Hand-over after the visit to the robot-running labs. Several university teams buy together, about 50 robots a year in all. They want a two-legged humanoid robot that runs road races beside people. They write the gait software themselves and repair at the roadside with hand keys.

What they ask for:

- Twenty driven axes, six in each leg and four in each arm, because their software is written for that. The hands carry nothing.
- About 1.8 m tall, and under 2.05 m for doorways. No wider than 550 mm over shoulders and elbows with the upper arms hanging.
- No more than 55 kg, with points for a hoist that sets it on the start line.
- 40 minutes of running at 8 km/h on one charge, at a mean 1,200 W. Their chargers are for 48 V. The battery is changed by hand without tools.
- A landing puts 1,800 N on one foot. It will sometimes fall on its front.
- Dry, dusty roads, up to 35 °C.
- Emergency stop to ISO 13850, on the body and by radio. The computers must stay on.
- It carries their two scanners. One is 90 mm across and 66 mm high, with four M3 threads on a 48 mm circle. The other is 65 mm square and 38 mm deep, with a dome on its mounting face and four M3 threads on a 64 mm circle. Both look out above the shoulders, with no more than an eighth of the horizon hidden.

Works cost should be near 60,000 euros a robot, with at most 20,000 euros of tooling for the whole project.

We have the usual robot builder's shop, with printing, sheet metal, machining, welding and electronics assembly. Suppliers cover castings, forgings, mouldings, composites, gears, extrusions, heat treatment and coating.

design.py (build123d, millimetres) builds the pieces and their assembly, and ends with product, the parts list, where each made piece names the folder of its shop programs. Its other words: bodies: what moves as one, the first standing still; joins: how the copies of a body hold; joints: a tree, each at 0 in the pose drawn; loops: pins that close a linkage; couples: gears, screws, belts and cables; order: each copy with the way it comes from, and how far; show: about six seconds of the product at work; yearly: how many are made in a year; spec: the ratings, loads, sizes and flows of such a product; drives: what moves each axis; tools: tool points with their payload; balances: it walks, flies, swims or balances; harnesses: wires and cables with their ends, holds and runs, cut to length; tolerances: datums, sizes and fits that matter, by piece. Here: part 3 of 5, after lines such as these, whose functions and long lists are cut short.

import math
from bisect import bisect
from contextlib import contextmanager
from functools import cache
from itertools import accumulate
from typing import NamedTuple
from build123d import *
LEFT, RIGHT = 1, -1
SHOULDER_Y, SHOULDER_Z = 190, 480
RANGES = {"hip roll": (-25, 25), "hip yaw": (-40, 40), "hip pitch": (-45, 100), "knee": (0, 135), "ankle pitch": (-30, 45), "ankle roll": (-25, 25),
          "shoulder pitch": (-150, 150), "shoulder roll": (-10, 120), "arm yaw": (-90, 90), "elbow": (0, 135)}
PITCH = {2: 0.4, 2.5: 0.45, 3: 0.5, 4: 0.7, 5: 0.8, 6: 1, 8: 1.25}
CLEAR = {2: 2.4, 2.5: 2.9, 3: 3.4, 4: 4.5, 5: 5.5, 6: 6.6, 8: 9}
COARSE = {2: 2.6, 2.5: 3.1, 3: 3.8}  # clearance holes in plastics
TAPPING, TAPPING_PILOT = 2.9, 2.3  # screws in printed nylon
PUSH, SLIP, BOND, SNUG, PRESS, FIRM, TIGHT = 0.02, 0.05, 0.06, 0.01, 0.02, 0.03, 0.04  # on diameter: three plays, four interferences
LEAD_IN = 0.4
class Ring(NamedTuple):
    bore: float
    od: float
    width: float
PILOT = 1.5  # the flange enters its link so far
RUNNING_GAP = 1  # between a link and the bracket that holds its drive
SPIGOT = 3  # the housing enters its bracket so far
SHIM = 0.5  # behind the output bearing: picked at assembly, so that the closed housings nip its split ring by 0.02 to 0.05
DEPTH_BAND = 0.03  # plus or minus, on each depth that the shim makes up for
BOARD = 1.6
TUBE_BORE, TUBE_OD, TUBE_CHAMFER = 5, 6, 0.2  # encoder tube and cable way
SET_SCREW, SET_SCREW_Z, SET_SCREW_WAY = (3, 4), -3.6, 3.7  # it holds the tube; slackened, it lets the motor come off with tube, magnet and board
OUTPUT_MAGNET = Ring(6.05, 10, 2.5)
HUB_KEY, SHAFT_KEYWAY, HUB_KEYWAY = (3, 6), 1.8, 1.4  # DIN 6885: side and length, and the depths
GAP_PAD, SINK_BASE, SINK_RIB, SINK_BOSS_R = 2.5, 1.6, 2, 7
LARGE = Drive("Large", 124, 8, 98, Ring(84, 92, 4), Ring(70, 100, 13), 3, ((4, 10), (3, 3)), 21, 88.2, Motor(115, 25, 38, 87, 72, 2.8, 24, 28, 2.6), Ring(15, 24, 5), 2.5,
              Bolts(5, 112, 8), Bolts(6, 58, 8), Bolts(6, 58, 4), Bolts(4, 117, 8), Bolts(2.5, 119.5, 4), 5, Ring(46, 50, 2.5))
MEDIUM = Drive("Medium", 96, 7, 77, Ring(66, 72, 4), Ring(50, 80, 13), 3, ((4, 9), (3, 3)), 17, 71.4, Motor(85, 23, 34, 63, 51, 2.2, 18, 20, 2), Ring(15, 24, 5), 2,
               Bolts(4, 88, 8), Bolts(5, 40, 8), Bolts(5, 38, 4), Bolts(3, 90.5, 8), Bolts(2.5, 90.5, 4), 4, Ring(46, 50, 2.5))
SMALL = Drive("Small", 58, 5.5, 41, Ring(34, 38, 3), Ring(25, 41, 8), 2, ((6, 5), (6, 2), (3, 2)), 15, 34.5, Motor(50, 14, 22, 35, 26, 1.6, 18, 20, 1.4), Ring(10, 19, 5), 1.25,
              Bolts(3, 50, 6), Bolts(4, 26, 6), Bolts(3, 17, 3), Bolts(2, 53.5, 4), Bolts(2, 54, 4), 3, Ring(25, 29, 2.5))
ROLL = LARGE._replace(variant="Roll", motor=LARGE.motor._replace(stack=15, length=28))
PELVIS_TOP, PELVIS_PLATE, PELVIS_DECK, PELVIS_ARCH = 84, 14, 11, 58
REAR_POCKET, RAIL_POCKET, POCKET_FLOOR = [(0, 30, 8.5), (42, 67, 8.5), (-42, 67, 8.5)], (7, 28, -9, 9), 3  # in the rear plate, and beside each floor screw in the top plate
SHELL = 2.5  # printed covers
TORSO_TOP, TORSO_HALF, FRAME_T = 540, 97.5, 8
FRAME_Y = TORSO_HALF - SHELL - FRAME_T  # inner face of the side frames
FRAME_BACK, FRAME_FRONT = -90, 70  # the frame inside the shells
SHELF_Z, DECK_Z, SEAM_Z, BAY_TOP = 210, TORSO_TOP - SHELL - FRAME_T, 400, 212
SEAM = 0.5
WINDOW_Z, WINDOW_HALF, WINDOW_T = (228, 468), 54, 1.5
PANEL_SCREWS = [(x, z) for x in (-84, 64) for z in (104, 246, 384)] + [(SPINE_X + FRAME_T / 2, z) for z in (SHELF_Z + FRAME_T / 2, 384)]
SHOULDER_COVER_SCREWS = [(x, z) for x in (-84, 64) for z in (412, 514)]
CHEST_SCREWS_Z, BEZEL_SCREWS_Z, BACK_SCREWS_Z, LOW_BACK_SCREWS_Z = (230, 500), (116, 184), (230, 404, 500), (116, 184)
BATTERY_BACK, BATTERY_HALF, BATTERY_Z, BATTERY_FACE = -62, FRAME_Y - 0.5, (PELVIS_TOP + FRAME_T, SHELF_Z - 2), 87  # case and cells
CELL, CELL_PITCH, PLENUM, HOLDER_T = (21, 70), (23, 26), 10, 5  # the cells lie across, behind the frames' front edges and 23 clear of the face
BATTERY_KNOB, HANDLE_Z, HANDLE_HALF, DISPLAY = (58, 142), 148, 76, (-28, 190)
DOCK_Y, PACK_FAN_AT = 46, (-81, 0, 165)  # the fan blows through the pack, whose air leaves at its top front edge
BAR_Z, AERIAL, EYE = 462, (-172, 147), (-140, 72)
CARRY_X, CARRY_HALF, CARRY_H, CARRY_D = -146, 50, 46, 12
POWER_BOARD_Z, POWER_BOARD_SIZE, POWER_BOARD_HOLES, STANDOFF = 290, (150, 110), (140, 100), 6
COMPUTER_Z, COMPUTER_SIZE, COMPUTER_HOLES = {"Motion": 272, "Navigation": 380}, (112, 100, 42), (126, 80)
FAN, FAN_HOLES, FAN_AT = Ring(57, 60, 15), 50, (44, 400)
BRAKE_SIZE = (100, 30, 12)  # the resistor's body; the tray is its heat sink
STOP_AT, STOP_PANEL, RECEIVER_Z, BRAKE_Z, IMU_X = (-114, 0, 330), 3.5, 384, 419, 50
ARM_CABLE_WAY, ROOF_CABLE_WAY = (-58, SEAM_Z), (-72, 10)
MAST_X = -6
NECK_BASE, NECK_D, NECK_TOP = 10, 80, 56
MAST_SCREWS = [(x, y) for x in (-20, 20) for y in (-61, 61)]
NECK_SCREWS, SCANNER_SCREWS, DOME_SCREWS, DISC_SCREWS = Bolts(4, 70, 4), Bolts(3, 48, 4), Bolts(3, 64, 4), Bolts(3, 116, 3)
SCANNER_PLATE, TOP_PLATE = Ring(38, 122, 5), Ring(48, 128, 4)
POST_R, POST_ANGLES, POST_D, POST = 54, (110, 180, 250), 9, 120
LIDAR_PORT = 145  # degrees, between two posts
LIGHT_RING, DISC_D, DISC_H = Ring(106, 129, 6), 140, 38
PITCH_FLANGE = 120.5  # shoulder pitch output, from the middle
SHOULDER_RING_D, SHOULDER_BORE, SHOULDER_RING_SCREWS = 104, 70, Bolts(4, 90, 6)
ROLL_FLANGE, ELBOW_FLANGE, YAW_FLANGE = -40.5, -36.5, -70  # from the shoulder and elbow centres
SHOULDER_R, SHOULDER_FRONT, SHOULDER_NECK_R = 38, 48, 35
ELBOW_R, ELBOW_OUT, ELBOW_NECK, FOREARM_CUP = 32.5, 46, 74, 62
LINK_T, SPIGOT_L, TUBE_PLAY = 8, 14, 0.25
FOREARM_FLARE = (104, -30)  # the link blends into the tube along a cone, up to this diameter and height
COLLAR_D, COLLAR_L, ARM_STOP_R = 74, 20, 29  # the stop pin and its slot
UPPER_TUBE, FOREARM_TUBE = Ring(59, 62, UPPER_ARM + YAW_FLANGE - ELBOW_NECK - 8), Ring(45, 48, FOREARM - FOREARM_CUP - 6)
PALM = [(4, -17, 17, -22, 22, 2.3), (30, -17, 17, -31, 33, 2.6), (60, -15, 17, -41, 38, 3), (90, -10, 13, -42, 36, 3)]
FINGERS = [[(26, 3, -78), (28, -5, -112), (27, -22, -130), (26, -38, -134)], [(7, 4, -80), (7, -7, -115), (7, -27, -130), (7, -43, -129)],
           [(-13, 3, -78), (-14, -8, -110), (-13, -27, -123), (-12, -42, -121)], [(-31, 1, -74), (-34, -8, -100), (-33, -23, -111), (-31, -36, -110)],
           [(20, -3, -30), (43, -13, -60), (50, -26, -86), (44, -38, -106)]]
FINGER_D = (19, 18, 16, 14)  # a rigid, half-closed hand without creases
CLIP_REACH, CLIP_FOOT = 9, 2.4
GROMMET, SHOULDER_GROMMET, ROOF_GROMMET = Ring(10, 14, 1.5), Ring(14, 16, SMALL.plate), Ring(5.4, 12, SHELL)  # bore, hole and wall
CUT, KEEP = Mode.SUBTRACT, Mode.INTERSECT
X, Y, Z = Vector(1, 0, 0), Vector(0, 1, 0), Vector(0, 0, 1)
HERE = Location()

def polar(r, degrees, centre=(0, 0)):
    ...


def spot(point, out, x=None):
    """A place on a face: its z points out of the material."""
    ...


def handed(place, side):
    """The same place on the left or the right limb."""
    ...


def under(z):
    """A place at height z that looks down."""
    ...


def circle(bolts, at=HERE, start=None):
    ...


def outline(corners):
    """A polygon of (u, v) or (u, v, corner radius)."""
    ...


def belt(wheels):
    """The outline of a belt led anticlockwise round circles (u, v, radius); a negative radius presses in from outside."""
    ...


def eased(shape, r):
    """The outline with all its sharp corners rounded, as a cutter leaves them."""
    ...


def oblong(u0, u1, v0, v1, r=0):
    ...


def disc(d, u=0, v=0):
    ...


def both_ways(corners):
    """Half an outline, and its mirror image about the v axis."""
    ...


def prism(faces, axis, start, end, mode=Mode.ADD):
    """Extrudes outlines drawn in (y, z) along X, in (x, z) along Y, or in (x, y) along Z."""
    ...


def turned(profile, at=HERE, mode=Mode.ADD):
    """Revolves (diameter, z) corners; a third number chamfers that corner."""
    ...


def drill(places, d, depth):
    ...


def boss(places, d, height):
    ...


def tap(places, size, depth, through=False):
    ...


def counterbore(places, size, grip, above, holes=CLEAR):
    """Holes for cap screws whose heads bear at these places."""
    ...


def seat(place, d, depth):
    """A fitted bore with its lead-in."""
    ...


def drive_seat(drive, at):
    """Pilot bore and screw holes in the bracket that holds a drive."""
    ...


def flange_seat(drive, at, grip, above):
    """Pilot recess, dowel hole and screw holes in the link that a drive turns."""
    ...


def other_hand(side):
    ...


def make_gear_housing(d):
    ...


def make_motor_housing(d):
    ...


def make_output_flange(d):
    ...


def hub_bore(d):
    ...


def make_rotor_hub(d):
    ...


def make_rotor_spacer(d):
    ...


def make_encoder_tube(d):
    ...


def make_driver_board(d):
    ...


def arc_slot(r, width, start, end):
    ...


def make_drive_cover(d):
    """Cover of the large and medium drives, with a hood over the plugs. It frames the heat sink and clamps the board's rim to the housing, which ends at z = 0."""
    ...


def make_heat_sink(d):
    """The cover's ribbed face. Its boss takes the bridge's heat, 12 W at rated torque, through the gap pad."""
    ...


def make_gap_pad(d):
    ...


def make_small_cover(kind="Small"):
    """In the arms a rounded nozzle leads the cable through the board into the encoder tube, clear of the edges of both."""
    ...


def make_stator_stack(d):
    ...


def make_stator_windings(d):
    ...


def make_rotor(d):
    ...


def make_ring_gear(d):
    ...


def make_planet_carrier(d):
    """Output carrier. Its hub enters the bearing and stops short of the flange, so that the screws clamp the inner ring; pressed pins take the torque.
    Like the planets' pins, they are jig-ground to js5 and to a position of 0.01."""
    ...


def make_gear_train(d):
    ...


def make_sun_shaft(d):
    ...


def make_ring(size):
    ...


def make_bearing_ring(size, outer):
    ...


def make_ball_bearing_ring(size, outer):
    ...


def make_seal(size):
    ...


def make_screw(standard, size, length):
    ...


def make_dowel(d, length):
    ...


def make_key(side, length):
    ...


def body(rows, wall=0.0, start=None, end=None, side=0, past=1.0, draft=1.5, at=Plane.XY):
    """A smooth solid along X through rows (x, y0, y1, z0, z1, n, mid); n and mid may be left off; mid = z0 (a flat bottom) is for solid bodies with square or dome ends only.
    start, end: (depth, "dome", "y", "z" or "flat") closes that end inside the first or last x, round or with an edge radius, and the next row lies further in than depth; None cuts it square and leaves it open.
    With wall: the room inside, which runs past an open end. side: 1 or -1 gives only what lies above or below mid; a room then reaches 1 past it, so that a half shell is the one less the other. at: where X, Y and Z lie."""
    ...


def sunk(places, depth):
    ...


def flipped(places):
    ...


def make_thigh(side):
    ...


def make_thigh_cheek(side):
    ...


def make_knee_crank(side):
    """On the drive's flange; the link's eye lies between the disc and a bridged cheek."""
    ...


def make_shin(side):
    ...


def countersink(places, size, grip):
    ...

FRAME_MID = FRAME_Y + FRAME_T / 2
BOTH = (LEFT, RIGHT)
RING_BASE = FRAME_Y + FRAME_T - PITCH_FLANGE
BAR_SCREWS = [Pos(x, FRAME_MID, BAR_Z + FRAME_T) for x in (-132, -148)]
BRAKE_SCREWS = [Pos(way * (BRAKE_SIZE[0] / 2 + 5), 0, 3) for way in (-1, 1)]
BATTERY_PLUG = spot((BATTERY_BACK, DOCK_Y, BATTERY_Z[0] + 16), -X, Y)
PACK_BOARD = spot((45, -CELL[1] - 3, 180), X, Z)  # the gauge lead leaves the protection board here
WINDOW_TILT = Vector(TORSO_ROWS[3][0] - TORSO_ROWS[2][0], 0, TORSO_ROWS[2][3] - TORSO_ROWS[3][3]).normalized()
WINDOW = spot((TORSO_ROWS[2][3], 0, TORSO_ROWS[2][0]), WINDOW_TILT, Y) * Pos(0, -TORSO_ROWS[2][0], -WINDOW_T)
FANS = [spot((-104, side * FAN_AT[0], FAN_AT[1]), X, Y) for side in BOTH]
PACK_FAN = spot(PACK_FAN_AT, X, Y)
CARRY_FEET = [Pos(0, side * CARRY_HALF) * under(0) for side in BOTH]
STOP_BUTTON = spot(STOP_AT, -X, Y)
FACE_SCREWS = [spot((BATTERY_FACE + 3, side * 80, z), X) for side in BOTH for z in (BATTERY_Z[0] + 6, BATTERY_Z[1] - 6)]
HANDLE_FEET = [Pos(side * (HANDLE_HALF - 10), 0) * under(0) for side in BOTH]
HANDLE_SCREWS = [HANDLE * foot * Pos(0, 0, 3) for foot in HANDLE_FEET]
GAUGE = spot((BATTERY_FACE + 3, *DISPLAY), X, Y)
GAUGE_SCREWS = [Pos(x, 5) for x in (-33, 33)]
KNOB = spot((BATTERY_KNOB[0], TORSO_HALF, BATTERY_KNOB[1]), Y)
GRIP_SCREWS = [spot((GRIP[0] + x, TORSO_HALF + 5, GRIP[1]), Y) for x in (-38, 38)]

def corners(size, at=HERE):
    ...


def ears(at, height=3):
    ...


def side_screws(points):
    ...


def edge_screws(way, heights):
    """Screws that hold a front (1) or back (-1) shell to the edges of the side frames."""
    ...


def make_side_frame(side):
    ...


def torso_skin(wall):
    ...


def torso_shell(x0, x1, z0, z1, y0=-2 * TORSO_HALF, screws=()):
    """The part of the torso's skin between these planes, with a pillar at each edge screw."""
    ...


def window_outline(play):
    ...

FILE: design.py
def make_chest_shell():
    with BuildPart() as shell:
        torso_shell(FRAME_FRONT, 200, BAY_TOP + SEAM, TORSO_TOP + 1, screws=edge_screws(1, CHEST_SCREWS_Z))
        extrude(WINDOW * window_outline(SEAM), 5, dir=WINDOW_TILT, mode=CUT)
        extrude(WINDOW * window_outline(-5), 5, dir=-WINDOW_TILT, mode=CUT)
        vents = [disc(3, side * (65 + 6 * i + 3 * (k % 2)), 246 + 7.5 * k) for side in BOTH for k in range(22) for i in range(4)]
        prism(vents, X, 78, 120, CUT)
        ports = [(side * 75, z) for side in BOTH for z in (424, 456)]  # sunk, with a mesh of fine holes
        with BuildPart(mode=CUT):
            prism([disc(21, *port) for port in ports], X, 78, 120)
            add(torso_skin(1), mode=CUT)
        prism([disc(2.4, *polar(3.9 * ring, 60 * k / max(ring, 1), port)) for port in ports for ring in range(3) for k in range(max(6 * ring, 1))], X, 78, 120, CUT)
    return shell.part


def make_chest_window():
    with BuildPart() as window:
        prism(window_outline(0), Z, 0, WINDOW_T)
    return window.part


def make_battery_bezel():
    with BuildPart() as bezel:
        add(torso_skin(0))
        prism(oblong(FRAME_FRONT, 200, -200, 200), Z, 0, BAY_TOP - SEAM, KEEP)
        prism(oblong(0, BATTERY_FACE - 0.5, -FRAME_Y - 0.5, FRAME_Y + 0.5), Z, 0, BAY_TOP, CUT)
        prism(oblong(0, 200, -FRAME_Y - 0.5, FRAME_Y + 0.5), Z, BATTERY_Z[0] - 1, BAY_TOP, CUT)
        counterbore(edge_screws(1, BEZEL_SCREWS_Z), 3, 10, 40, COARSE)
    return bezel.part


def fan_grille(fan, start, end):
    prism([Pos(fan.position.Y, fan.position.Z) * arc_slot(r, 5, a + 5, a + 85) for r in (10.4, 16.9, 23.4) for a in (45, 135, 225, 315)], X, start, end, CUT)


def make_back_shell():
    with BuildPart() as shell:
        torso_shell(-200, FRAME_BACK, BAY_TOP + SEAM, TORSO_TOP + 1, screws=edge_screws(-1, BACK_SCREWS_Z))
        prism([oblong(side * FRAME_MID - 7, side * FRAME_MID + 7, BAR_Z - 37, BAR_Z + 8) for side in BOTH], X, -200, 0, CUT)
        posts = [p for fan in FANS for p in corners((FAN_HOLES, FAN_HOLES), fan)]
        boss(flipped(posts), 7, 10.5)
        drill(posts, TAPPING_PILOT, 9)
        for fan in FANS:
            fan_grille(fan, -200, -108)
        boss(flipped([STOP_BUTTON]), 22, STOP_PANEL)
        drill([STOP_BUTTON], 16.3, 10)
    return shell.part


def make_lower_back_shell():
    with BuildPart() as shell:
        torso_shell(-200, FRAME_BACK, 0, BAY_TOP - SEAM, screws=edge_screws(-1, LOW_BACK_SCREWS_Z))
        prism([oblong(side * 24 - 7, side * 24 + 7, 60, 134, 7) for side in BOTH], X, -200, 0, CUT)  # the leg cables leave here
        posts, reach = corners((FAN_HOLES, FAN_HOLES), PACK_FAN), 26.5
        prism(Pos(0, PACK_FAN_AT[2]) * (disc(FAN.bore + 4) - disc(FAN.bore)), X, PACK_FAN_AT[0] - reach, PACK_FAN_AT[0])  # duct
        boss(flipped(posts), 10.5, reach)
        drill(posts, TAPPING_PILOT, 9)
        fan_grille(PACK_FAN, -200, -100)
    return shell.part


def arm_cable_way():
    prism(oblong(ARM_CABLE_WAY[0] - 4.5, ARM_CABLE_WAY[0] + 4.5, ARM_CABLE_WAY[1] - 16, ARM_CABLE_WAY[1] + 12, 4.5), Y, 0, 200, CUT)


def make_side_panel(side):
    with BuildPart() as panel:
        prism(oblong(FRAME_BACK + SEAM, FRAME_FRONT - SEAM, PELVIS_TOP, SEAM_Z - SEAM), Y, TORSO_HALF - SHELL, TORSO_HALF)
        arm_cable_way()
        drill(side_screws(PANEL_SCREWS), COARSE[3], SHELL)
        drill(sunk(GRIP_SCREWS, 5) + [KNOB], CLEAR[4], SHELL)
        other_hand(side)
    return panel.part


def make_shoulder_shell(side):
    with BuildPart() as shell:
        prism(outline([(SEAM / 2, TORSO_TOP), (TORSO_HALF, TORSO_TOP, 5), (TORSO_HALF, SEAM_Z), (TORSO_HALF - SHELL, SEAM_Z), (TORSO_HALF - SHELL, TORSO_TOP - SHELL),
                       (SEAM / 2, TORSO_TOP - SHELL)]), X, FRAME_BACK + SEAM, FRAME_FRONT - SEAM)
        turned([(0, 0), (SHOULDER_RING_D + 6, 0), (SHOULDER_RING_D + 3, 4), (0, 4)], spot((0, TORSO_HALF - 0.5, SHOULDER_Z), Y))
        prism(disc(SHOULDER_RING_D + 0.8, 0, SHOULDER_Z), Y, FRAME_Y, 200, CUT)
        prism([Pos(MAST_X, 0) * neck_base_outline(0.6), disc(ROOF_GROMMET.od, *ROOF_CABLE_WAY)], Z, DECK_Z, TORSO_TOP, CUT)
        arm_cable_way()
        drill(side_screws(SHOULDER_COVER_SCREWS), COARSE[3], SHELL)
        other_hand(side)
    return shell.part


def make_side_grip():
    with BuildPart() as grip:
        prism(outline(both_ways([(50, 0), (46, 15, 5)])), Y, -11, 11)
        prism(oblong(-30, 30, -6, 9, 3), Y, -11, 11, CUT)
        counterbore([Pos(x, 0, 5) for x in (-38, 38)], 4, 5, 12)
        turned([(0, 15), (14, 15), (14, 13.5), (4, 13.5), (4, 0), (0, 0)], mode=CUT)
    return grip.part


def make_shoulder_ring():
    face = -PILOT - RUNNING_GAP
    with BuildPart() as ring:
        turned([(SMALL.spigot, face), (80, face), (80, face - 3), (SHOULDER_RING_D, face - 3, 2), (SHOULDER_RING_D, RING_BASE), (SHOULDER_BORE - SLIP, RING_BASE),
                (SHOULDER_BORE - SLIP, RING_BASE - 3, LEAD_IN), (SMALL.od + 6, RING_BASE - 3), (SMALL.od + 6, SMALL.front), (SMALL.spigot, SMALL.front)])
        drive_seat(SMALL, HERE)
        counterbore(circle(SHOULDER_RING_SCREWS, Pos(0, 0, RING_BASE + 13), 0), 4, 13, 10)
        drill([p for start in (19, 41) for p in circle(SHOULDER_RING_SCREWS._replace(circle=86), under(RING_BASE), start)], 15, 17)
    return ring.part


def make_aerial_bar():
    with BuildPart() as bar:
        wing = [(EYE[0] + 15, 104), (AERIAL[0] + 10, AERIAL[1] + 6), (AERIAL[0] - 10, AERIAL[1] - 6), (EYE[0] - 15, 94)]
        shape = outline(wing + [(x, -y) for x, y in reversed(wing)]) + [disc(46, AERIAL[0], side * AERIAL[1]) for side in BOTH]
        prism(eased(shape, 10), Z, 0, FRAME_T)
        drill([Pos(p.position.X, side * FRAME_MID, FRAME_T) for p in BAR_SCREWS for side in BOTH], CLEAR[4], FRAME_T)
        drill([Pos(CARRY_X, 0) * foot for foot in CARRY_FEET], CLEAR[5], FRAME_T)
        tap([Pos(x, side * y, FRAME_T) for x, y in (EYE, AERIAL) for side in BOTH], 8, FRAME_T, through=True)
    return bar.part


def make_power_board():
    with BuildPart() as board:
        prism(oblong(*(way * size / 2 for size in POWER_BOARD_SIZE for way in (-1, 1))), Z, 0, BOARD)
        drill(corners(POWER_BOARD_HOLES, Pos(0, 0, BOARD)), 3.2, BOARD)
    return board.part


# ---------------------------------------------------------------- Battery


def battery_outline(inset, r):
    return oblong(inset - BATTERY_HALF, BATTERY_HALF - inset, BATTERY_Z[0] + inset, BATTERY_Z[1] - inset, r)


def make_battery_case():
    with BuildPart() as case:
        prism(battery_outline(0, 3), X, BATTERY_BACK, BATTERY_FACE)
        chamfer(case.faces().sort_by(Axis.X)[0].edges(), 1.5)
        prism(battery_outline(3, 1), X, BATTERY_BACK + 3, BATTERY_FACE, CUT)
        boss(flipped(sunk(FACE_SCREWS, 3)), 9, 16)
        latches = sunk([handed(KNOB, side) for side in BOTH], TORSO_HALF - BATTERY_HALF)  # the knobs' tips enter here
        boss(flipped(latches), 12, 8.5)
        for place in latches:
            turned([(0, 0), (7, 0), (0, -3.5)], place, CUT)
            extrude(place * oblong(-2.15, 2.15, -2.6, 2.6, 2.15), 5.5, dir=-Plane(place).z_dir, mode=CUT)
        drill(sunk(FACE_SCREWS, 3), TAPPING_PILOT, 12)
        extrude(BATTERY_PLUG * oblong(-12.3, 12.3, -6.3, 6.3), 3, dir=X, mode=CUT)
        fan_grille(PACK_FAN, BATTERY_BACK, BATTERY_BACK + 3)
        prism([oblong(FRAME_FRONT + 1, BATTERY_FACE - 3, y - 5, y + 5, 1) for y in range(-66, 67, 12)], Z, BATTERY_Z[1] - 3, BATTERY_Z[1], CUT)
    return case.part


def make_battery_pad():
    with BuildPart() as pad:
        prism(oblong(0, 120, -5, 5), Z, 0, 3)
    return pad.part


def make_battery_face():
    """An aluminium plate, which takes the blow of a forward fall. Nothing on it stands more than 3 behind it."""
    with BuildPart() as face:
        prism(oblong(-BATTERY_HALF, BATTERY_HALF, BATTERY_Z[0], SHELF_Z, 3), X, BATTERY_FACE, BATTERY_FACE + 3)
        prism(Pos(*DISPLAY) * oblong(-28.2, 28.2, -8.2, 8.2, 0.5), X, 0, 200, CUT)
        prism(oblong(-1.1, 1.1, 0, HANDLE_Z - 12, 1.1), X, BATTERY_FACE + 2.5, 200, CUT)
        drill(FACE_SCREWS, 3.2, 3)
        drill(HANDLE_SCREWS, CLEAR[4], 3)
        drill([GAUGE * p for p in GAUGE_SCREWS], CLEAR[3], 3)
    return face.part


def make_battery_handle():
    """Drawn lying flat. Pulled, the strap slides out of its end caps and bows 30 mm clear."""
    with BuildPart() as handle:
        strap = both_ways([(HANDLE_HALF - 20, 3), (44, 3, 30), (0, 13, 120)])
        prism(outline(strap + [(x, z + 6, *r) for x, z, *r in reversed(strap)]), Y, -9, 9)
        for side in BOTH:
            prism(outline([(side * HANDLE_HALF, 0), (side * HANDLE_HALF, 11, 5), (side * (HANDLE_HALF - 24), 11, 1), (side * (HANDLE_HALF - 24), 0)]), Y, -11, 11)
        tap(HANDLE_FEET, 4, 7, through=True)
    return handle.part


def make_cell_block():
    """Two banks of 21700 cells in three holders, which lead the air between the rows, with the protection board and the blind-mate plug."""
    (d, length), wall, middle = CELL, BATTERY_BACK + 3, sum(BATTERY_Z) / 2
    first, front = wall + PLENUM + d / 2, wall + PLENUM + d + 4 * CELL_PITCH[0] + 2
    with BuildPart() as block:
        prism([disc(d, first + CELL_PITCH[0] * i, middle + CELL_PITCH[1] * (k - 1.5)) for i in range(5) for k in range(4)], Y, -length, length)
        for y, back in ((-length, wall), (-HOLDER_T / 2, wall + PLENUM - 2), (length - HOLDER_T, wall)):
            prism(oblong(back, front, BATTERY_Z[0] + 3.1, BATTERY_Z[1] - 3.1, 2), Y, y, y + HOLDER_T)
        extrude(PACK_BOARD * oblong(-70, 10, -3, 3), 90, dir=-X)
        extrude(BATTERY_PLUG * Pos(0, 0, 6) * oblong(-12, 12, -6, 6), first - BATTERY_BACK + 6, dir=X)
        chamfer(block.faces().sort_by(Axis.X)[0].edges(), 1)
    return block.part


def make_charge_display():
    """Its window lies flush in the battery's face, and its flange behind it."""
    with BuildPart() as display:
        prism(oblong(-37, 37, -10, 10, 2), Z, -6, -3)
        tap(sunk(GAUGE_SCREWS, 3), 3, 3, through=True)
        prism(oblong(-28, 28, -8, 8), Z, -3, 0)
        boss([Pos(-16, 0)], 10, 1)
    return display.part


def make_battery_socket():
    with BuildPart() as socket:
        prism(oblong(-29, 29, -6, 6, 3), Z, 0, 3)
        prism(oblong(-16, 16, -7.5, 6), Z, 0, 26)
        prism(oblong(-12.6, 12.6, 9.4, 22.6), Y, -8, -1.5, CUT)
        extrude(spot((0, -7.5, 16), Y) * oblong(-14.1, 14.1, -8.1, 8.1), 1.5, taper=45, mode=CUT)  # funnel
        drill(ears(HERE), CLEAR[3], 3)
    return socket.part


# ---------------------------------------------------------------- Bought electrics

PLUGS = {"XT30": (10.4, 5.4), "JST GH 11": (15.2, 4.4), "JST PH 6": (14, 4.7), "RJ45": (13.7, 13.2), "USB-C": (8.6, 2.8), "M8 8": (8.2, 0), "M12 8": (12.2, 0), "SMA": (6.5, 0)}
on_lid = lambda x, y: Pos(x, y, COMPUTER_SIZE[2])
on_top = lambda x: spot((x, COMPUTER_SIZE[1] / 2, 18), Y)
SOCKETS = {"Motion computer": {"supply": ("XT30", on_lid(42, 4)), "bus": ("JST GH 11", on_lid(42, -26)), "network": ("RJ45", on_lid(42, 34)), "USB": ("USB-C", on_lid(-42, 24))},
           "Navigation computer": {"supply": ("XT30", on_lid(-42, 0)), "network": ("RJ45", on_lid(42, -14)), "lidar": ("M8 8", on_top(10)), "dome": ("M8 8", on_top(-10)),
                                   "Left aerial": ("SMA", on_top(34)), "Right aerial": ("SMA", on_top(-34))},
           "Inertial unit": {"USB": ("USB-C", Pos(0, -6, 18))}, "Stop receiver": {"loop": ("JST PH 6", Pos(0, 0, 16))},
           "Lidar cap": {"data": ("M12 8", Rot(0, 0, LIDAR_PORT) * spot((47, 0, 55), X))}, "Dome lidar": {"data": ("M12 8", spot((-32.5, 0, 19), -X))}}


def sockets(unit):
    for plug, place in SOCKETS[unit].values():
        wide, high = PLUGS[plug]
        extrude(place * (oblong(-wide / 2, wide / 2, -high / 2, high / 2) if high else disc(wide)), 2, dir=-Plane(place).z_dir, mode=CUT)


def make_computer(unit):
    wide, high, deep = COMPUTER_SIZE
    with BuildPart() as computer:
        prism(oblong(-wide / 2, wide / 2, -high / 2, high / 2, 6), Z, 0, deep)
        prism([oblong(-68, 68, way * COMPUTER_HOLES[1] / 2 - 6, way * COMPUTER_HOLES[1] / 2 + 6, 3) for way in (1, -1)], Z, 0, 3)
        prism([oblong(x, x + 3, -high / 2, high / 2) for x in range(-26, 26, 6)], Z, deep - 8, deep, CUT)
        drill(corners(COMPUTER_HOLES, Pos(0, 0, 3)), CLEAR[3], 3)
        sockets(unit)
    return computer.part


def make_eared_box(unit, height):
    with BuildPart() as box:
        prism(oblong(-29, 29, -7, 7, 3), Z, 0, 3)
        prism(oblong(-19, 19, -16, 16, 3), Z, 0, height)
        drill(ears(HERE), CLEAR[3], 3)
        sockets(unit)
    return box.part


def make_brake_resistor():
    long, wide, high = BRAKE_SIZE[0] / 2, BRAKE_SIZE[1] / 2, BRAKE_SIZE[2]
    with BuildPart() as resistor:
        prism(oblong(-long - 10, long + 10, -wide, wide, 2), Z, 0, 3)
        prism(oblong(-long, long, -wide, wide), Z, 0, high)
        prism([oblong(-long, long, y - 1, y + 1) for y in range(-10, 11, 4)], Z, high - 2, high, CUT)
        drill(BRAKE_SCREWS, CLEAR[3], 3)
    return resistor.part


def make_fan_frame():
    with BuildPart() as frame:
        prism(oblong(-FAN.od / 2, FAN.od / 2, -FAN.od / 2, FAN.od / 2, 4), Z, 0, FAN.width)
        prism(disc(FAN.bore), Z, 0, FAN.width, CUT)
        prism(disc(29) + oblong(-29, 29, -2, 2) + oblong(-2, 2, -29, 29), Z, 0, 2.4)
        prism(disc(8), Z, 0, 10)
        drill(corners((FAN_HOLES, FAN_HOLES), Pos(0, 0, FAN.width)), 3.4, FAN.width)
    return frame.part


def make_fan_rotor():
    with BuildPart() as rotor:
        turned([(8.1, 3), (29, 3), (29, FAN.width - 1, 1), (0, FAN.width - 1), (0, 10), (8.1, 10)])
        with Locations((0, 0, 8.5)), PolarLocations(20, 7):
            Box(14, 13, 1, rotation=(40, 0, 0))
    return rotor.part


def make_stop_button():
    with BuildPart() as button:
        turned([(0, 27), (30, 27, 4), (30, 15), (14, 13), (14, 5), (20, 5), (20, 0), (16, 0), (16, -11), (15, -11), (15, -34), (0, -34)])
    return button.part


def make_thumb_screw():
    with BuildPart() as screw:
        turned([(0, 9.5), (16, 9.5, 0.5), (16, 6, 0.5), (8, 6), (8, 0), (4, 0), (4, -16, 0.5), (0, -16)])
    return screw.part


def make_eye_bolt():
    with BuildPart() as bolt:
        turned([(0, 7), (16, 7), (20, 4), (20, 0), (8, 0), (8, -13, 1), (0, -13)])
        with Locations((0, 0, 18)):
            Torus(14, 3.8, rotation=(90, 0, 0))
    return bolt.part


def make_carrying_handle():
    rise = CARRY_H - CARRY_D / 2
    with BuildPart() as handle:
        with BuildLine(Plane.YZ) as path:
            FilletPolyline((-CARRY_HALF, 0), (-CARRY_HALF, rise), (CARRY_HALF, rise), (CARRY_HALF, 0), radius=14)
        sweep(disc(CARRY_D, 0, -CARRY_HALF), path.line)
        tap(CARRY_FEET, 5, 12, through=True)
    return handle.part


def make_aerial():
    with BuildPart() as aerial:
        turned([(0, 50), (36, 50, 3), (39, 20), (43, 16), (43, 0), (8, 0), (8, -11), (0, -11)])
    return aerial.part


def make_scanner():
    with BuildPart() as scanner:
        turned([(0, 0), (84, 0), (84, 9), (76, 12), (76, 40), (0, 40)])
        tap(circle(SCANNER_SCREWS, under(0)), 3, 7, through=True)
    return scanner.part


def make_scanner_cap():
    with BuildPart() as cap:
        turned([(0, 40), (88, 40, 2), (90, 66, 1.5), (0, 66)])
        prism([Rot(0, 0, a) * oblong(39, 50, -1.2, 1.2) for a in range(0, 360, 10)], Z, 45, 66, CUT)
        prism(Rot(0, 0, LIDAR_PORT) * oblong(38, 47, -8, 8), Z, 45, 64)
        sockets("Lidar cap")
    return cap.part


def make_dome_scanner():
    """It hangs dome down, with its body on the top plate."""
    with BuildPart() as scanner:
        with Locations((0, 0, -1)):
            Sphere(21)
        prism(oblong(-32.5, 32.5, -32.5, 32.5, 8), Z, 0, 38)
        tap(circle(DOME_SCREWS, under(0)), 3, 7, through=True)
        sockets("Dome lidar")
    return scanner.part


# ---------------------------------------------------------------- Sensor mast

POSTS = [Pos(*polar(POST_R, a)) for a in POST_ANGLES]


def neck_base_outline(play):
    return belt([(0, 0, 46 + play), (20, 61, 8 + play), (-20, 61, 8 + play), (0, 0, 46 + play), (-20, -61, 8 + play), (20, -61, 8 + play)])


def make_neck_base():
    with BuildPart() as base:
        prism(neck_base_outline(0), Z, 0, 24)
        prism(oblong(-60, 60, -52, 52), Z, NECK_BASE + 2, 24, CUT)
        prism(oblong(-9, 9, -80, 80), Z, NECK_BASE + 2, 24, CUT)
        seat(Pos(0, 0, NECK_BASE + 2), NECK_D - 2 + SLIP, 2)
        prism(disc(60), Z, 0, 24, CUT)
        prism([oblong(-12, 12, *y, 8.5) for y in ((-66, -34), (34, 66))], Z, 0, NECK_BASE - POCKET_FLOOR, CUT)
        counterbore([Pos(*p, 18) for p in MAST_SCREWS], 5, 18, 6)
        counterbore(circle(NECK_SCREWS, under(5)), 4, 5, 5)
    return base.part


def make_neck():
    with BuildPart() as neck:
        turned([(62, NECK_BASE), (NECK_D - 2, NECK_BASE, LEAD_IN), (NECK_D - 2, 28), (NECK_D + 6, 40), (NECK_D + 6, NECK_TOP), (62, NECK_TOP)])
        prism([Rot(0, 0, a) * eased(arc_slot(14, NECK_D / 2 - 17.5, -41, 41), 8.5) for a in range(0, 360, 90)], Z, NECK_BASE, NECK_TOP, CUT)  # the wall is thinned between the screws
        tap(circle(NECK_SCREWS, under(NECK_BASE)) + circle(NECK_SCREWS, Pos(0, 0, NECK_TOP)), 4, 8.5)
    return neck.part


def make_scanner_plate():
    top = Pos(0, 0, SCANNER_PLATE.width)
    with BuildPart() as plate:
        prism(disc(SCANNER_PLATE.od) - disc(SCANNER_PLATE.bore), Z, 0, SCANNER_PLATE.width)
        countersink(circle(NECK_SCREWS, top), 4, SCANNER_PLATE.width)
        drill(circle(SCANNER_SCREWS, top), CLEAR[3], SCANNER_PLATE.width)
        drill([top * p for p in POSTS], CLEAR[4], SCANNER_PLATE.width)
    return plate.part


def make_mast_post():
    with BuildPart() as post:
        turned([(0, 0), (POST_D, 0, LEAD_IN), (POST_D, POST, LEAD_IN), (0, POST)])
        tap([Pos(0, 0, POST), under(0)], 4, 9.5)
    return post.part


def make_top_plate():
    top = Pos(0, 0, TOP_PLATE.width)
    with BuildPart() as plate:
        prism(disc(TOP_PLATE.od) - disc(TOP_PLATE.bore), Z, 0, TOP_PLATE.width)
        drill(circle(DOME_SCREWS, top) + circle(DISC_SCREWS, top, 0), CLEAR[3], TOP_PLATE.width)
        drill([top * p for p in POSTS], CLEAR[4], TOP_PLATE.width)
    return plate.part


def make_light_ring():
    with BuildPart() as ring:
        prism(disc(LIGHT_RING.od) - disc(LIGHT_RING.bore), Z, 0, LIGHT_RING.width)
        drill(circle(DISC_SCREWS, Pos(0, 0, LIGHT_RING.width), 0), CLEAR[3], LIGHT_RING.width)
        drill(sunk(POSTS, -LIGHT_RING.width), 10, LIGHT_RING.width)
    return ring.part


def make_top_disc():
    with BuildPart() as cap:
        turned([(LIGHT_RING.od - 7, 0), (LIGHT_RING.od, 0), (DISC_D, 7), (DISC_D, DISC_H, 4), (112, DISC_H), (110, DISC_H - 1), (30, DISC_H - 1), (30, DISC_H - 3.5),
                (DISC_D - 5, DISC_H - 3.5, 2), (DISC_D - 5, 8)])
        boss(circle(DISC_SCREWS, start=0), 9, DISC_H - 2)
        drill(flipped(circle(DISC_SCREWS, start=0)), TAPPING_PILOT, 11)
        drill(circle(DISC_SCREWS, Pos(0, 0, DISC_H), 0), 5, 6)
        prism([Rot(0, 0, a) * oblong(DISC_D / 2 - 5, DISC_D, -1.5, 1.5) for a in range(-150, 151, 10)], Z, 11, DISC_H - 9, CUT)
        prism(oblong(-DISC_D, -50, -9, 9), Z, 0, DISC_H - 9, CUT)  # the scanner's lead leaves here
    return cap.part


# ---------------------------------------------------------------- Arms

SHOULDER_FLANGE = spot((0, PITCH_FLANGE - SHOULDER_Y, 0), Y, Z)
SHOULDER_ROLL = spot((ROLL_FLANGE, 0, 0), -X, Z)
ARM_YAW = Pos(0, 0, YAW_FLANGE)
ELBOW_DRIVE = spot((0, ELBOW_FLANGE, 0), -Y, -Z)
SHOULDER_BACK, ELBOW_IN = ROLL_FLANGE - SMALL.front, ELBOW_FLANGE - SMALL.front  # where the covers meet their brackets
SHOULDER_FOOT = YAW_FLANGE - PILOT + LINK_T
ELBOW_FOOT = ELBOW_NECK - 5
SHOULDER_CAP_SCREWS = [spot((SHOULDER_BACK - 3, y, -53), -X) for y in (-27.5, 27.5)]
ELBOW_CAP_SCREWS = [spot((x, ELBOW_IN - 3, z), -Y) for x, z in ((-24.5, 42), (16, 60))]
SHOULDER_CLIP = spot((-19, -CLIP_REACH - 3, SHOULDER_FOOT), Z, Y)
SHOULDER_CABLE_WAY = spot((SHOULDER_BACK - SMALL.plate, -3, SHOULDER_FOOT + 8.9), -X)
HALF_FOLD = math.tan(math.radians(90 - RANGES["elbow"][1] / 2))


def d_outline(r, flat):
    """Round toward +u, with a flat back."""
    return outline([(flat, -r), (r, -r, r), (r, r, r), (flat, r)])


def tube_screws(tube, z):
    return [Rot(0, 0, 45 + 90 * k) * spot((tube.od / 2, 0, z), X) for k in range(4)]


def fold_relief(way):
    """Upper arm (1) and forearm (-1) are bevelled where they meet at the full fold."""
    return outline([(26 * HALF_FOLD - 1, way * 26), (90 * HALF_FOLD - 1, way * 90), (60, way * 90), (60, 0), (26, 0)])


def make_shoulder_link(side):
    face, back, r = PITCH_FLANGE - PILOT - SHOULDER_Y, ROLL_FLANGE + PILOT - LINK_T, SHOULDER_R
    with BuildPart() as link:
        prism(d_outline(r, back), Y, face, -24)
        prism(belt([(0, 0, r + 3), (-14, -80, r + 3), (60, -80, 10), (60, 31, 10)]), X, back + LINK_T, 50, CUT)
        prism(outline([(face, -r), (r, -r, r), (r, r, r), (face, r)]), X, back, back + LINK_T)
        chamfer(link.faces().sort_by(Axis.X)[0].edges().sort_by(Axis.Y)[1:], 3)
        flange_seat(SMALL, SHOULDER_FLANGE, 2.5, 0.1)
        prism(eased(d_outline(r - 3, back + LINK_T + 1.5), 10.5), Y, face + PILOT + 2.5, 0, CUT)
        flange_seat(SMALL, SHOULDER_ROLL, 2.5, 4)
        other_hand(side)
    return link.part


def make_shoulder_bracket():
    back, low = SHOULDER_BACK - SMALL.plate, YAW_FLANGE - PILOT
    with BuildPart() as bracket:
        prism(d_outline(SHOULDER_NECK_R, back), Z, low, SHOULDER_FOOT)
        prism(Rot(0, 0, 90) * d_outline(SHOULDER_NECK_R, low), X, back, SHOULDER_BACK)
        chamfer(bracket.faces().sort_by(Axis.X)[0].edges(), 3)
        drive_seat(SMALL, SHOULDER_ROLL)
        flange_seat(SMALL, ARM_YAW, 2.5, 4)
        prism(disc(14), Z, low, SHOULDER_FOOT, CUT)
        swing = RANGES["arm yaw"][1] + 4  # the stop pin's slot
        prism(arc_slot(ARM_STOP_R - 2.75, 5.5, -swing, swing) + [disc(5.5, *polar(ARM_STOP_R, end)) for end in (-swing, swing)], Z, low, low + 4, CUT)
        drill([SHOULDER_CABLE_WAY], SHOULDER_GROMMET.od, SMALL.plate)
        tap([SHOULDER_CLIP], 3, LINK_T, through=True)
        counterbore(SHOULDER_CAP_SCREWS, 3, 3, 3)
    return bracket.part


def joint_cap(r, front, back, neck_r, foot, crown):
    """A barrel along x that flows into a neck along -z, open toward its bracket."""
    def form(wall):
        barrel = Solid.revolve(outline([(back - wall, 0), (front - wall, 0), (front - wall, r - crown - wall, 2), (front - 2.4 * crown, r - wall, 4 * crown - 8), (back - wall, r - wall)]), 360, Axis.X)
        rows = [(0, front - 6, r - 0.6, 2.8 * crown), (0.45 * foot, (front + neck_r) / 2 - 3, (r + neck_r) / 2 - 0.5, 19 + crown), (foot - wall, neck_r, neck_r, neck_r - 0.5)]
        return barrel + Solid.make_loft([Pos(0, 0, z) * outline([(back - wall, wall - w), (x - wall, wall - w, c - wall), (x - wall, w - wall, c - wall), (back - wall, w - wall)]).outer_wire() for z, x, w, c in rows])
    return form(0), form(2)


def make_shoulder_cap():
    skin, room = joint_cap(SHOULDER_R, SHOULDER_FRONT, SHOULDER_BACK, SHOULDER_NECK_R, SHOULDER_FOOT + SEAM, 9)
    with BuildPart() as cap:
        add(skin)
        add(room, mode=CUT)
        boss(flipped(sunk(SHOULDER_CAP_SCREWS, 3)), 14, 12)
        drill(sunk(SHOULDER_CAP_SCREWS, 3), TAPPING_PILOT, 9)
        prism(disc(3, SHOULDER_FRONT - 6, 0), Y, -SHOULDER_R, SHOULDER_R, CUT)
    return cap.part

def make_arm_collar():
    face = -PILOT - RUNNING_GAP
    with BuildPart() as collar:
        turned([(SMALL.spigot, face), (COLLAR_D, face, 1.5), (COLLAR_D, face - COLLAR_L, 2.5), (UPPER_TUBE.od + TUBE_PLAY, face - COLLAR_L, LEAD_IN), (UPPER_TUBE.od + TUBE_PLAY, SMALL.front), (SMALL.spigot, SMALL.front)])
        drive_seat(SMALL, HERE)
        drill([Pos(ARM_STOP_R, 0, face)], 4 - PRESS, SMALL.plate)
    return collar.part


def make_arm_tube(tube, rows):
    with BuildPart() as piece:
        prism(disc(tube.od) - disc(tube.bore), Z, 0, tube.width)
        drill([p for z in rows for p in tube_screws(tube, z)], CLEAR[3], 4)
    return piece.part


def make_upper_arm_tube():
    return make_arm_tube(UPPER_TUBE, [SPIGOT_L / 2])


def make_forearm_tube():
    return make_arm_tube(FOREARM_TUBE, [SPIGOT_L / 2, FOREARM_TUBE.width - SPIGOT_L / 2])


def make_elbow_bracket(side):
    inner, r, fold = ELBOW_IN - SMALL.plate, UPPER_TUBE.od / 2, ELBOW_FOOT * HALF_FOLD - 2
    with BuildPart() as bracket:
        prism(belt([(0, 0, r), (-r, inner, 0), (fold, inner, 0), (fold, ELBOW_IN, 0)]), Z, ELBOW_FOOT, ELBOW_NECK)
        prism(belt([(0, 0, r), (19.5, 34, -6.5), (fold, ELBOW_FOOT, 0), (-r, ELBOW_FOOT, 0)]), Y, inner, ELBOW_IN)
        chamfer(bracket.faces().sort_by(Axis.Y)[0].edges(), 2)
        turned([(0, ELBOW_NECK), (UPPER_TUBE.bore - TUBE_PLAY, ELBOW_NECK), (UPPER_TUBE.bore - TUBE_PLAY, ELBOW_NECK + SPIGOT_L), (0, ELBOW_NECK + SPIGOT_L)])
        prism(disc(UPPER_TUBE.bore - 11), Z, ELBOW_FOOT, ELBOW_NECK + SPIGOT_L, CUT)
        drive_seat(SMALL, ELBOW_DRIVE)
        tap(tube_screws(UPPER_TUBE, ELBOW_NECK + SPIGOT_L / 2), 3, 9, through=True)
        counterbore(ELBOW_CAP_SCREWS, 3, 3, 3)
        other_hand(side)
    return bracket.part


def make_elbow_cap(side):
    skin, room = (spot((0, 0, 0), -Z, Y) * form for form in joint_cap(ELBOW_R, ELBOW_OUT, ELBOW_IN, UPPER_TUBE.od / 2, SEAM - ELBOW_FOOT, 5))
    with BuildPart() as cap:
        add(skin)
        prism(fold_relief(1) - disc(2 * ELBOW_R + 0.2), Y, -60, 60, CUT)
        with BuildPart(mode=CUT):
            add(room)
            prism(Pos(-2.2, 0) * fold_relief(1) - disc(2 * ELBOW_R - 3.8), Y, -60, 60, CUT)
        boss(flipped(sunk(ELBOW_CAP_SCREWS, 3)), 12, 12)
        drill(sunk(ELBOW_CAP_SCREWS, 3), TAPPING_PILOT, 9)
        other_hand(side)
    return cap.part


def make_forearm_link(side):
    face, r = ELBOW_FLANGE + PILOT, FOREARM_TUBE.od / 2 + 2
    with BuildPart() as link:
        prism(Rot(0, 0, 90) * d_outline(r, face - LINK_T), Z, -FOREARM_CUP, -20)
        prism(disc(2 * ELBOW_R + 4), Y, face, 60, CUT)
        prism(fold_relief(-1), Y, face, 60, CUT)
        prism(Rot(0, 0, 90) * d_outline(r, -FOREARM_CUP), Y, face - LINK_T, face)
        turned([(FOREARM_TUBE.od + 2, -FOREARM_CUP), (FOREARM_FLARE[0], -FOREARM_CUP), FOREARM_FLARE], mode=CUT)
        prism(disc(FOREARM_TUBE.bore - TUBE_PLAY), Z, -FOREARM_CUP - SPIGOT_L, -FOREARM_CUP)
        prism(disc(FOREARM_TUBE.bore - 11), Z, -FOREARM_CUP - SPIGOT_L, -46, CUT)
        flange_seat(SMALL, ELBOW_DRIVE, 2.5, 4)
        tap(tube_screws(FOREARM_TUBE, -FOREARM_CUP - SPIGOT_L / 2), 3, 9, through=True)
        other_hand(side)
    return link.part


def make_hand(side):
    hanging = Plane((0, 0, 0), x_dir=-Z, z_dir=X)
    with BuildPart() as hand:
        add(body(PALM, end=(12, "dome"), draft=0, at=hanging))
        turned([(0, 6 + SPIGOT_L), (FOREARM_TUBE.bore - 2 * TUBE_PLAY, 6 + SPIGOT_L, 1), (FOREARM_TUBE.bore - 2 * TUBE_PLAY, 6), (52, 6, 1), (52, -4, 2), (45, -6), (30, -14), (0, -14)])
        for finger in FINGERS:
            joints = list(zip(map(Vector, finger), FINGER_D if finger[0][2] < -50 else (30, 24, 19, 16)))
            for (a, da), (b, db) in zip(joints, joints[1:]):
                along, length = (b - a).normalized(), (b - a).length
                phalanx = belt([(0, 0, da / 2 - 0.5), (0, length, db / 2)]) & oblong(0, 50, -50, 100)
                place = Plane(a, z_dir=along).location
                revolve(place * (Plane.XZ * phalanx.face()), Axis(a, along))
        prism(disc(24), Z, -20, 6 + SPIGOT_L, CUT)
        add(body(PALM, wall=3, start=(6, "dome"), end=(12, "dome"), draft=0, at=hanging), mode=CUT)
        drill(tube_screws(FOREARM_TUBE, 6 + SPIGOT_L / 2), TAPPING_PILOT, 11)
        other_hand(side)
    return hand.part


# ---------------------------------------------------------------- Parts list

WHITE, BLACK, GRAPHITE, SILVER = "#f1f1ec paint", "#141416 anodised aluminium", "#303032 plastic", "aluminium"
STRONG, LIGHT, STEEL, NYLON = "aluminium 7075-T6", "aluminium 6061-T6", "alloy steel 42CrMo4", "PA12"
PIECES, MAKERS, TOLERANCES = {}, {}, {}


def made(name, material, finish, maker, *sizes, folder=None):
    PIECES[name] = {"folder": folder or name.lower().replace(" ", "_"), "material": material, "finish": finish}
    MAKERS[name] = maker, sizes


def bought(name, sold_as, material, finish, grams, maker, *sizes, **more):
    PIECES[name] = {"bought": sold_as, "material": material, "finish": finish, **({"grams": grams} if grams else {}), **more}
    MAKERS[name] = maker, sizes
    return name


def threads(places, size, depth, male=False, pitch=None):
    return [{"male": male, "d": size, "pitch": pitch or PITCH[size], "from": list(p.position), "to": list((p * Pos(0, 0, -depth)).position)} for p in places]


def bought_bearing(name, sold_as, size, grams):
    maker = make_bearing_ring if "crossed" in sold_as else make_ball_bearing_ring
    for ring, share in (("outer", 0.57), ("inner", 0.43)):
        bought(f"{name} {ring} ring", sold_as, "bearing steel", "ground steel", round(share * grams, 1), maker, size, ring == "outer")


def screw(size, length, standard="ISO4762"):
    """Cap screws are of class 12.9, button and countersunk screws of 10.9."""
    kind = {"ISO4762": "Cap screw M", "ISO7380": "Button screw M", "ISO10642": "Countersunk screw M", "TAPPING": "Tapping screw "}[standard]
    locked = ", thread lock" if standard != "TAPPING" else ""
    return bought(f"{kind}{size}x{length}{locked}", f"{standard} {kind[-1].strip()}{size}x{length}", "steel", "zinc steel" if standard == "ISO4762" else "blackened steel", None, make_screw, standard, size, length)


def dowel(d, length, hard=False):
    if hard or d >= 8:
        return bought(f"Dowel {d}x{length}", f"hardened dowel pin {d} h6 x {length}, 60 HRC, ground", "bearing steel 100Cr6", "ground steel", None, make_dowel, d, length)
    return bought(f"Dowel {d}x{length}", f"ISO2338 {d}x{length}", "steel", "ground steel", None, make_dowel, d, length)


RATIO = {LARGE: 27, ROLL: 27, MEDIUM: 27, SMALL: 36}
TORQUE = {LARGE: (108, 300), ROLL: (65, 180), MEDIUM: (60, 180), SMALL: (14, 40)}  # N m at the output, rated and peak
MOTORS = {LARGE: (4.3, 549, 370, 367), ROLL: (2.6, 329, 280, 240), MEDIUM: (2.4, 290, 200, 190), SMALL: (0.42, 68, 44, 48)}  # N m; grams of stack, windings and rotor
OUTPUTS = {LARGE: ("full complement, 33.5", 370), MEDIUM: (20.9, 270), SMALL: (3.83, 50)}


def drawing(name):
    return TOLERANCES.setdefault(name, {"general": "ISO 2768-mK", "features": []})


def fits(name, *features, **more):
    """features: a point on the axis (or a height on the z axis), the diameter and its band."""
    drawing(name)["features"] += [{"at": [0, 0, at] if isinstance(at, (int, float)) else list(at), "d": round(d, 3), "size": band, **more} for at, d, band in features]


def depths(name, seat_face, bore, *shoulders):
    """Of a turned piece, each as (diameter, z): the two datums, and the faces that are held from the first."""
    on_skin = lambda d, z: [*polar(d / 2, 7), z]
    drawing(name)["datums"] = [on_skin(*seat_face), on_skin(*bore)]
    drawing(name)["features"] += [{"at": on_skin(*face), "place": DEPTH_BAND} for face in shoulders]


def pilots(name, housings=(), flanges=(), side=LEFT):
    """The bores that centre a drive's housing or its flange, each as (drive, place)."""
    fits(name, *[(handed(at * Pos(0, 0, d.front + SPIGOT / 2), side).position, d.spigot, "H8") for d, at in housings],
         *[(handed(at * Pos(0, 0, -PILOT / 3), side).position, d.seal.bore + SLIP, "H8") for d, at in flanges])


def reducer(d):
    return f"planetary reducer set {d.bearing.od}, {len(d.stages)} stages, {RATIO[d]}:1, case-hardened and ground, made to order"


for d, (torque, stack, windings, rotor) in MOTORS.items():
    n, m = d.motor_name, d.motor
    made(f"{n} motor housing", STRONG, SILVER if d is ROLL else BLACK, make_motor_housing, d)
    made(f"{n} rotor hub", STRONG, SILVER, make_rotor_hub, d)
    fits(f"{n} rotor hub", (d.hub_z + 2, hub_bore(d), "H7"), (d.motor_z, m.bore - BOND, "h7"))
    fits(f"{n} motor housing", (d.wall_z + 1, d.bearing.od, "H7"))
    fits(f"{n} motor housing", (d.rotor_bearing_z + 2, d.rotor_bearing.od + PUSH, "H7"), (d.motor_z, m.od + BOND, "H7"), position=0.04, ra=1.6)
    depths(f"{n} motor housing", (d.od - 1.6, d.split_z), (d.bearing.od, d.wall_z + 1), (d.ring, d.wall_z))
    made(f"{n} encoder tube", "stainless steel 304", "stainless steel", make_encoder_tube, d)
    fits(f"{n} encoder tube", (SET_SCREW_Z, TUBE_OD, "h6"))
    motor = f"frameless torque motor {m.od} x {m.stack}, bore {m.bore}, {torque} N m, 48 V high-speed winding, with thermistor"
    bought(f"{n} motor stator", motor, "laminated silicon steel", "steel", stack, make_stator_stack, d)
    bought(f"{n} motor windings", motor, "copper, potted", "copper", windings, make_stator_windings, d)
    bought(f"{n} motor rotor", motor, "steel ring with neodymium magnets", "nickel", rotor, make_rotor, d)
    bought(f"{n} sun shaft", reducer(d), "hardened steel", "ground steel", None, make_sun_shaft, d)
for d, (rating, bearing) in OUTPUTS.items():
    n = d.name
    made(f"{n} gear housing", STRONG, BLACK, make_gear_housing, d)
    fits(f"{n} gear housing", (d.bearing_z + 1, d.bearing.od, "H7"), (d.front + 1, d.spigot - SLIP, "h8"), (d.front + 1, d.seal.od, "H8"), ra=1.6)
    depths(f"{n} gear housing", (d.od - 1.6, d.split_z), (d.bearing.od, d.bearing_z + 1), (d.bearing.od - 1.5, d.front - d.lip))
    made(f"{n} output flange", STRONG, SILVER, make_output_flange, d)
    fits(f"{n} output flange", (d.stub_z + 2, d.bearing.bore, "h6"), (-1, d.seal.bore, "h8"), (d.stub_z + 2, TUBE_OD + PUSH, "H7"), ra=0.8)
    depths(f"{n} output flange", (d.bearing.bore + 2, d.front - d.lip), (d.bearing.bore, d.stub_z + 2), (d.bearing.bore - 2, d.stub_z))
    made(f"{n} driver board", "FR4", "black", make_driver_board, d)
    bought(f"{n} bearing shim", "precision shim ring {} x {}, 0.3 to 0.8 thick in steps of 0.025, picked to fit".format(*(shim := Ring(math.ceil(d.ring), d.bearing.od - 0.2, SHIM))), "spring steel", "bright steel", None, make_ring, shim)
    made(f"{n} drive cover", NYLON, GRAPHITE, *((make_small_cover,) if d is SMALL else (make_drive_cover, d)))
    bought(f"{n} ring gear", reducer(d), "hardened steel", "steel", None, make_ring_gear, d)
    bought(f"{n} planet carrier", reducer(d), "hardened steel", "ground steel", None, make_planet_carrier, d)
    fits(f"{n} output flange", *[(p.position, d.drive_pin - PRESS, "JS7") for p in circle(d.carrier, Pos(0, 0, d.stub_z + 2), 0)], position=0.02)
    bought(f"{n} gear train", reducer(d), "hardened steel", "ground steel", None, make_gear_train, d)
    bought(f"{n} rotor encoder magnet", f"radial ring magnet {d.magnet.od} x {d.magnet.bore} x {d.magnet.width}, {d.motor.poles} poles, made to size", "neodymium", "nickel", round(0.11 * d.magnet.od, 1), make_ring, d.magnet)
    if d is not SMALL:
        made(f"{n} heat sink", LIGHT, BLACK, make_heat_sink, d)
        bought(f"{n} thermal pad", f"soft thermal gap pad {GAP_PAD} mm, 6 W/mK, cut to shape", "silicone", "grey rubber", 5, make_gap_pad, d)
    bought_bearing(f"{n} output bearing", "crossed roller bearing {} x {} x {}, split outer ring, {} kN".format(*d.bearing, rating), d.bearing, bearing)
    bought(f"{n} output seal", "radial lip seal {} x {} x {}, NBR, made to size".format(*d.seal), "rubber NBR", "black rubber", None, make_seal, d.seal)
made("Ankle driver board", "FR4", "black", make_driver_board, SMALL)
for kind in ("Ankle", "Arm yaw"):
    made(f"{kind} drive cover", NYLON, GRAPHITE, make_small_cover, kind)
bought("Tube set screw, thread lock", "ISO4026 M{}x{}".format(*SET_SCREW), "steel", "blackened steel", None, make_screw, "ISO4026", *SET_SCREW)
bought("Hub key", "parallel key DIN6885 B 3 x 3 x 6", "steel C45", "bright steel", 0.4, make_key, *HUB_KEY)
ROTOR_BEARING = {LARGE: "6802", ROLL: "6802", MEDIUM: "6802", SMALL: "6800"}
for d, grams in ((LARGE, 7), (SMALL, 5)):
    bought_bearing(f"Rotor bearing {ROTOR_BEARING[d]}", "deep groove ball bearing {} C3, {} x {} x {}".format(ROTOR_BEARING[d], *d.rotor_bearing), d.rotor_bearing, grams)
    made(f"Rotor spacer {ROTOR_BEARING[d]}", STRONG, SILVER, make_rotor_spacer, d)
bought("Output encoder magnet", "diametric ring magnet 10 x 6 x 2.5, made to size", "neodymium", "nickel", 0.9, make_ring, OUTPUT_MAGNET)

NAMES = {LEFT: "Left", RIGHT: "Right"}
for side, hand in NAMES.items():
    for name, material, finish, maker in (("thigh", STRONG, WHITE, make_thigh), ("thigh cheek", STRONG, WHITE, make_thigh_cheek), ("shin", STRONG, WHITE, make_shin), ("knee crank", STRONG, SILVER, make_knee_crank),
                                          ("side frame", LIGHT, BLACK, make_side_frame), ("side panel", "ABS", WHITE, make_side_panel), ("shoulder shell", NYLON, WHITE, make_shoulder_shell),
                                          ("shoulder link", STRONG, WHITE, make_shoulder_link), ("elbow bracket", STRONG, WHITE, make_elbow_bracket), ("elbow cap", NYLON, WHITE, make_elbow_cap),
                                          ("forearm link", STRONG, WHITE, make_forearm_link), ("hand", NYLON, "#1c1c1e plastic", make_hand)):
        made(f"{hand} {name}", material, finish, maker, side)
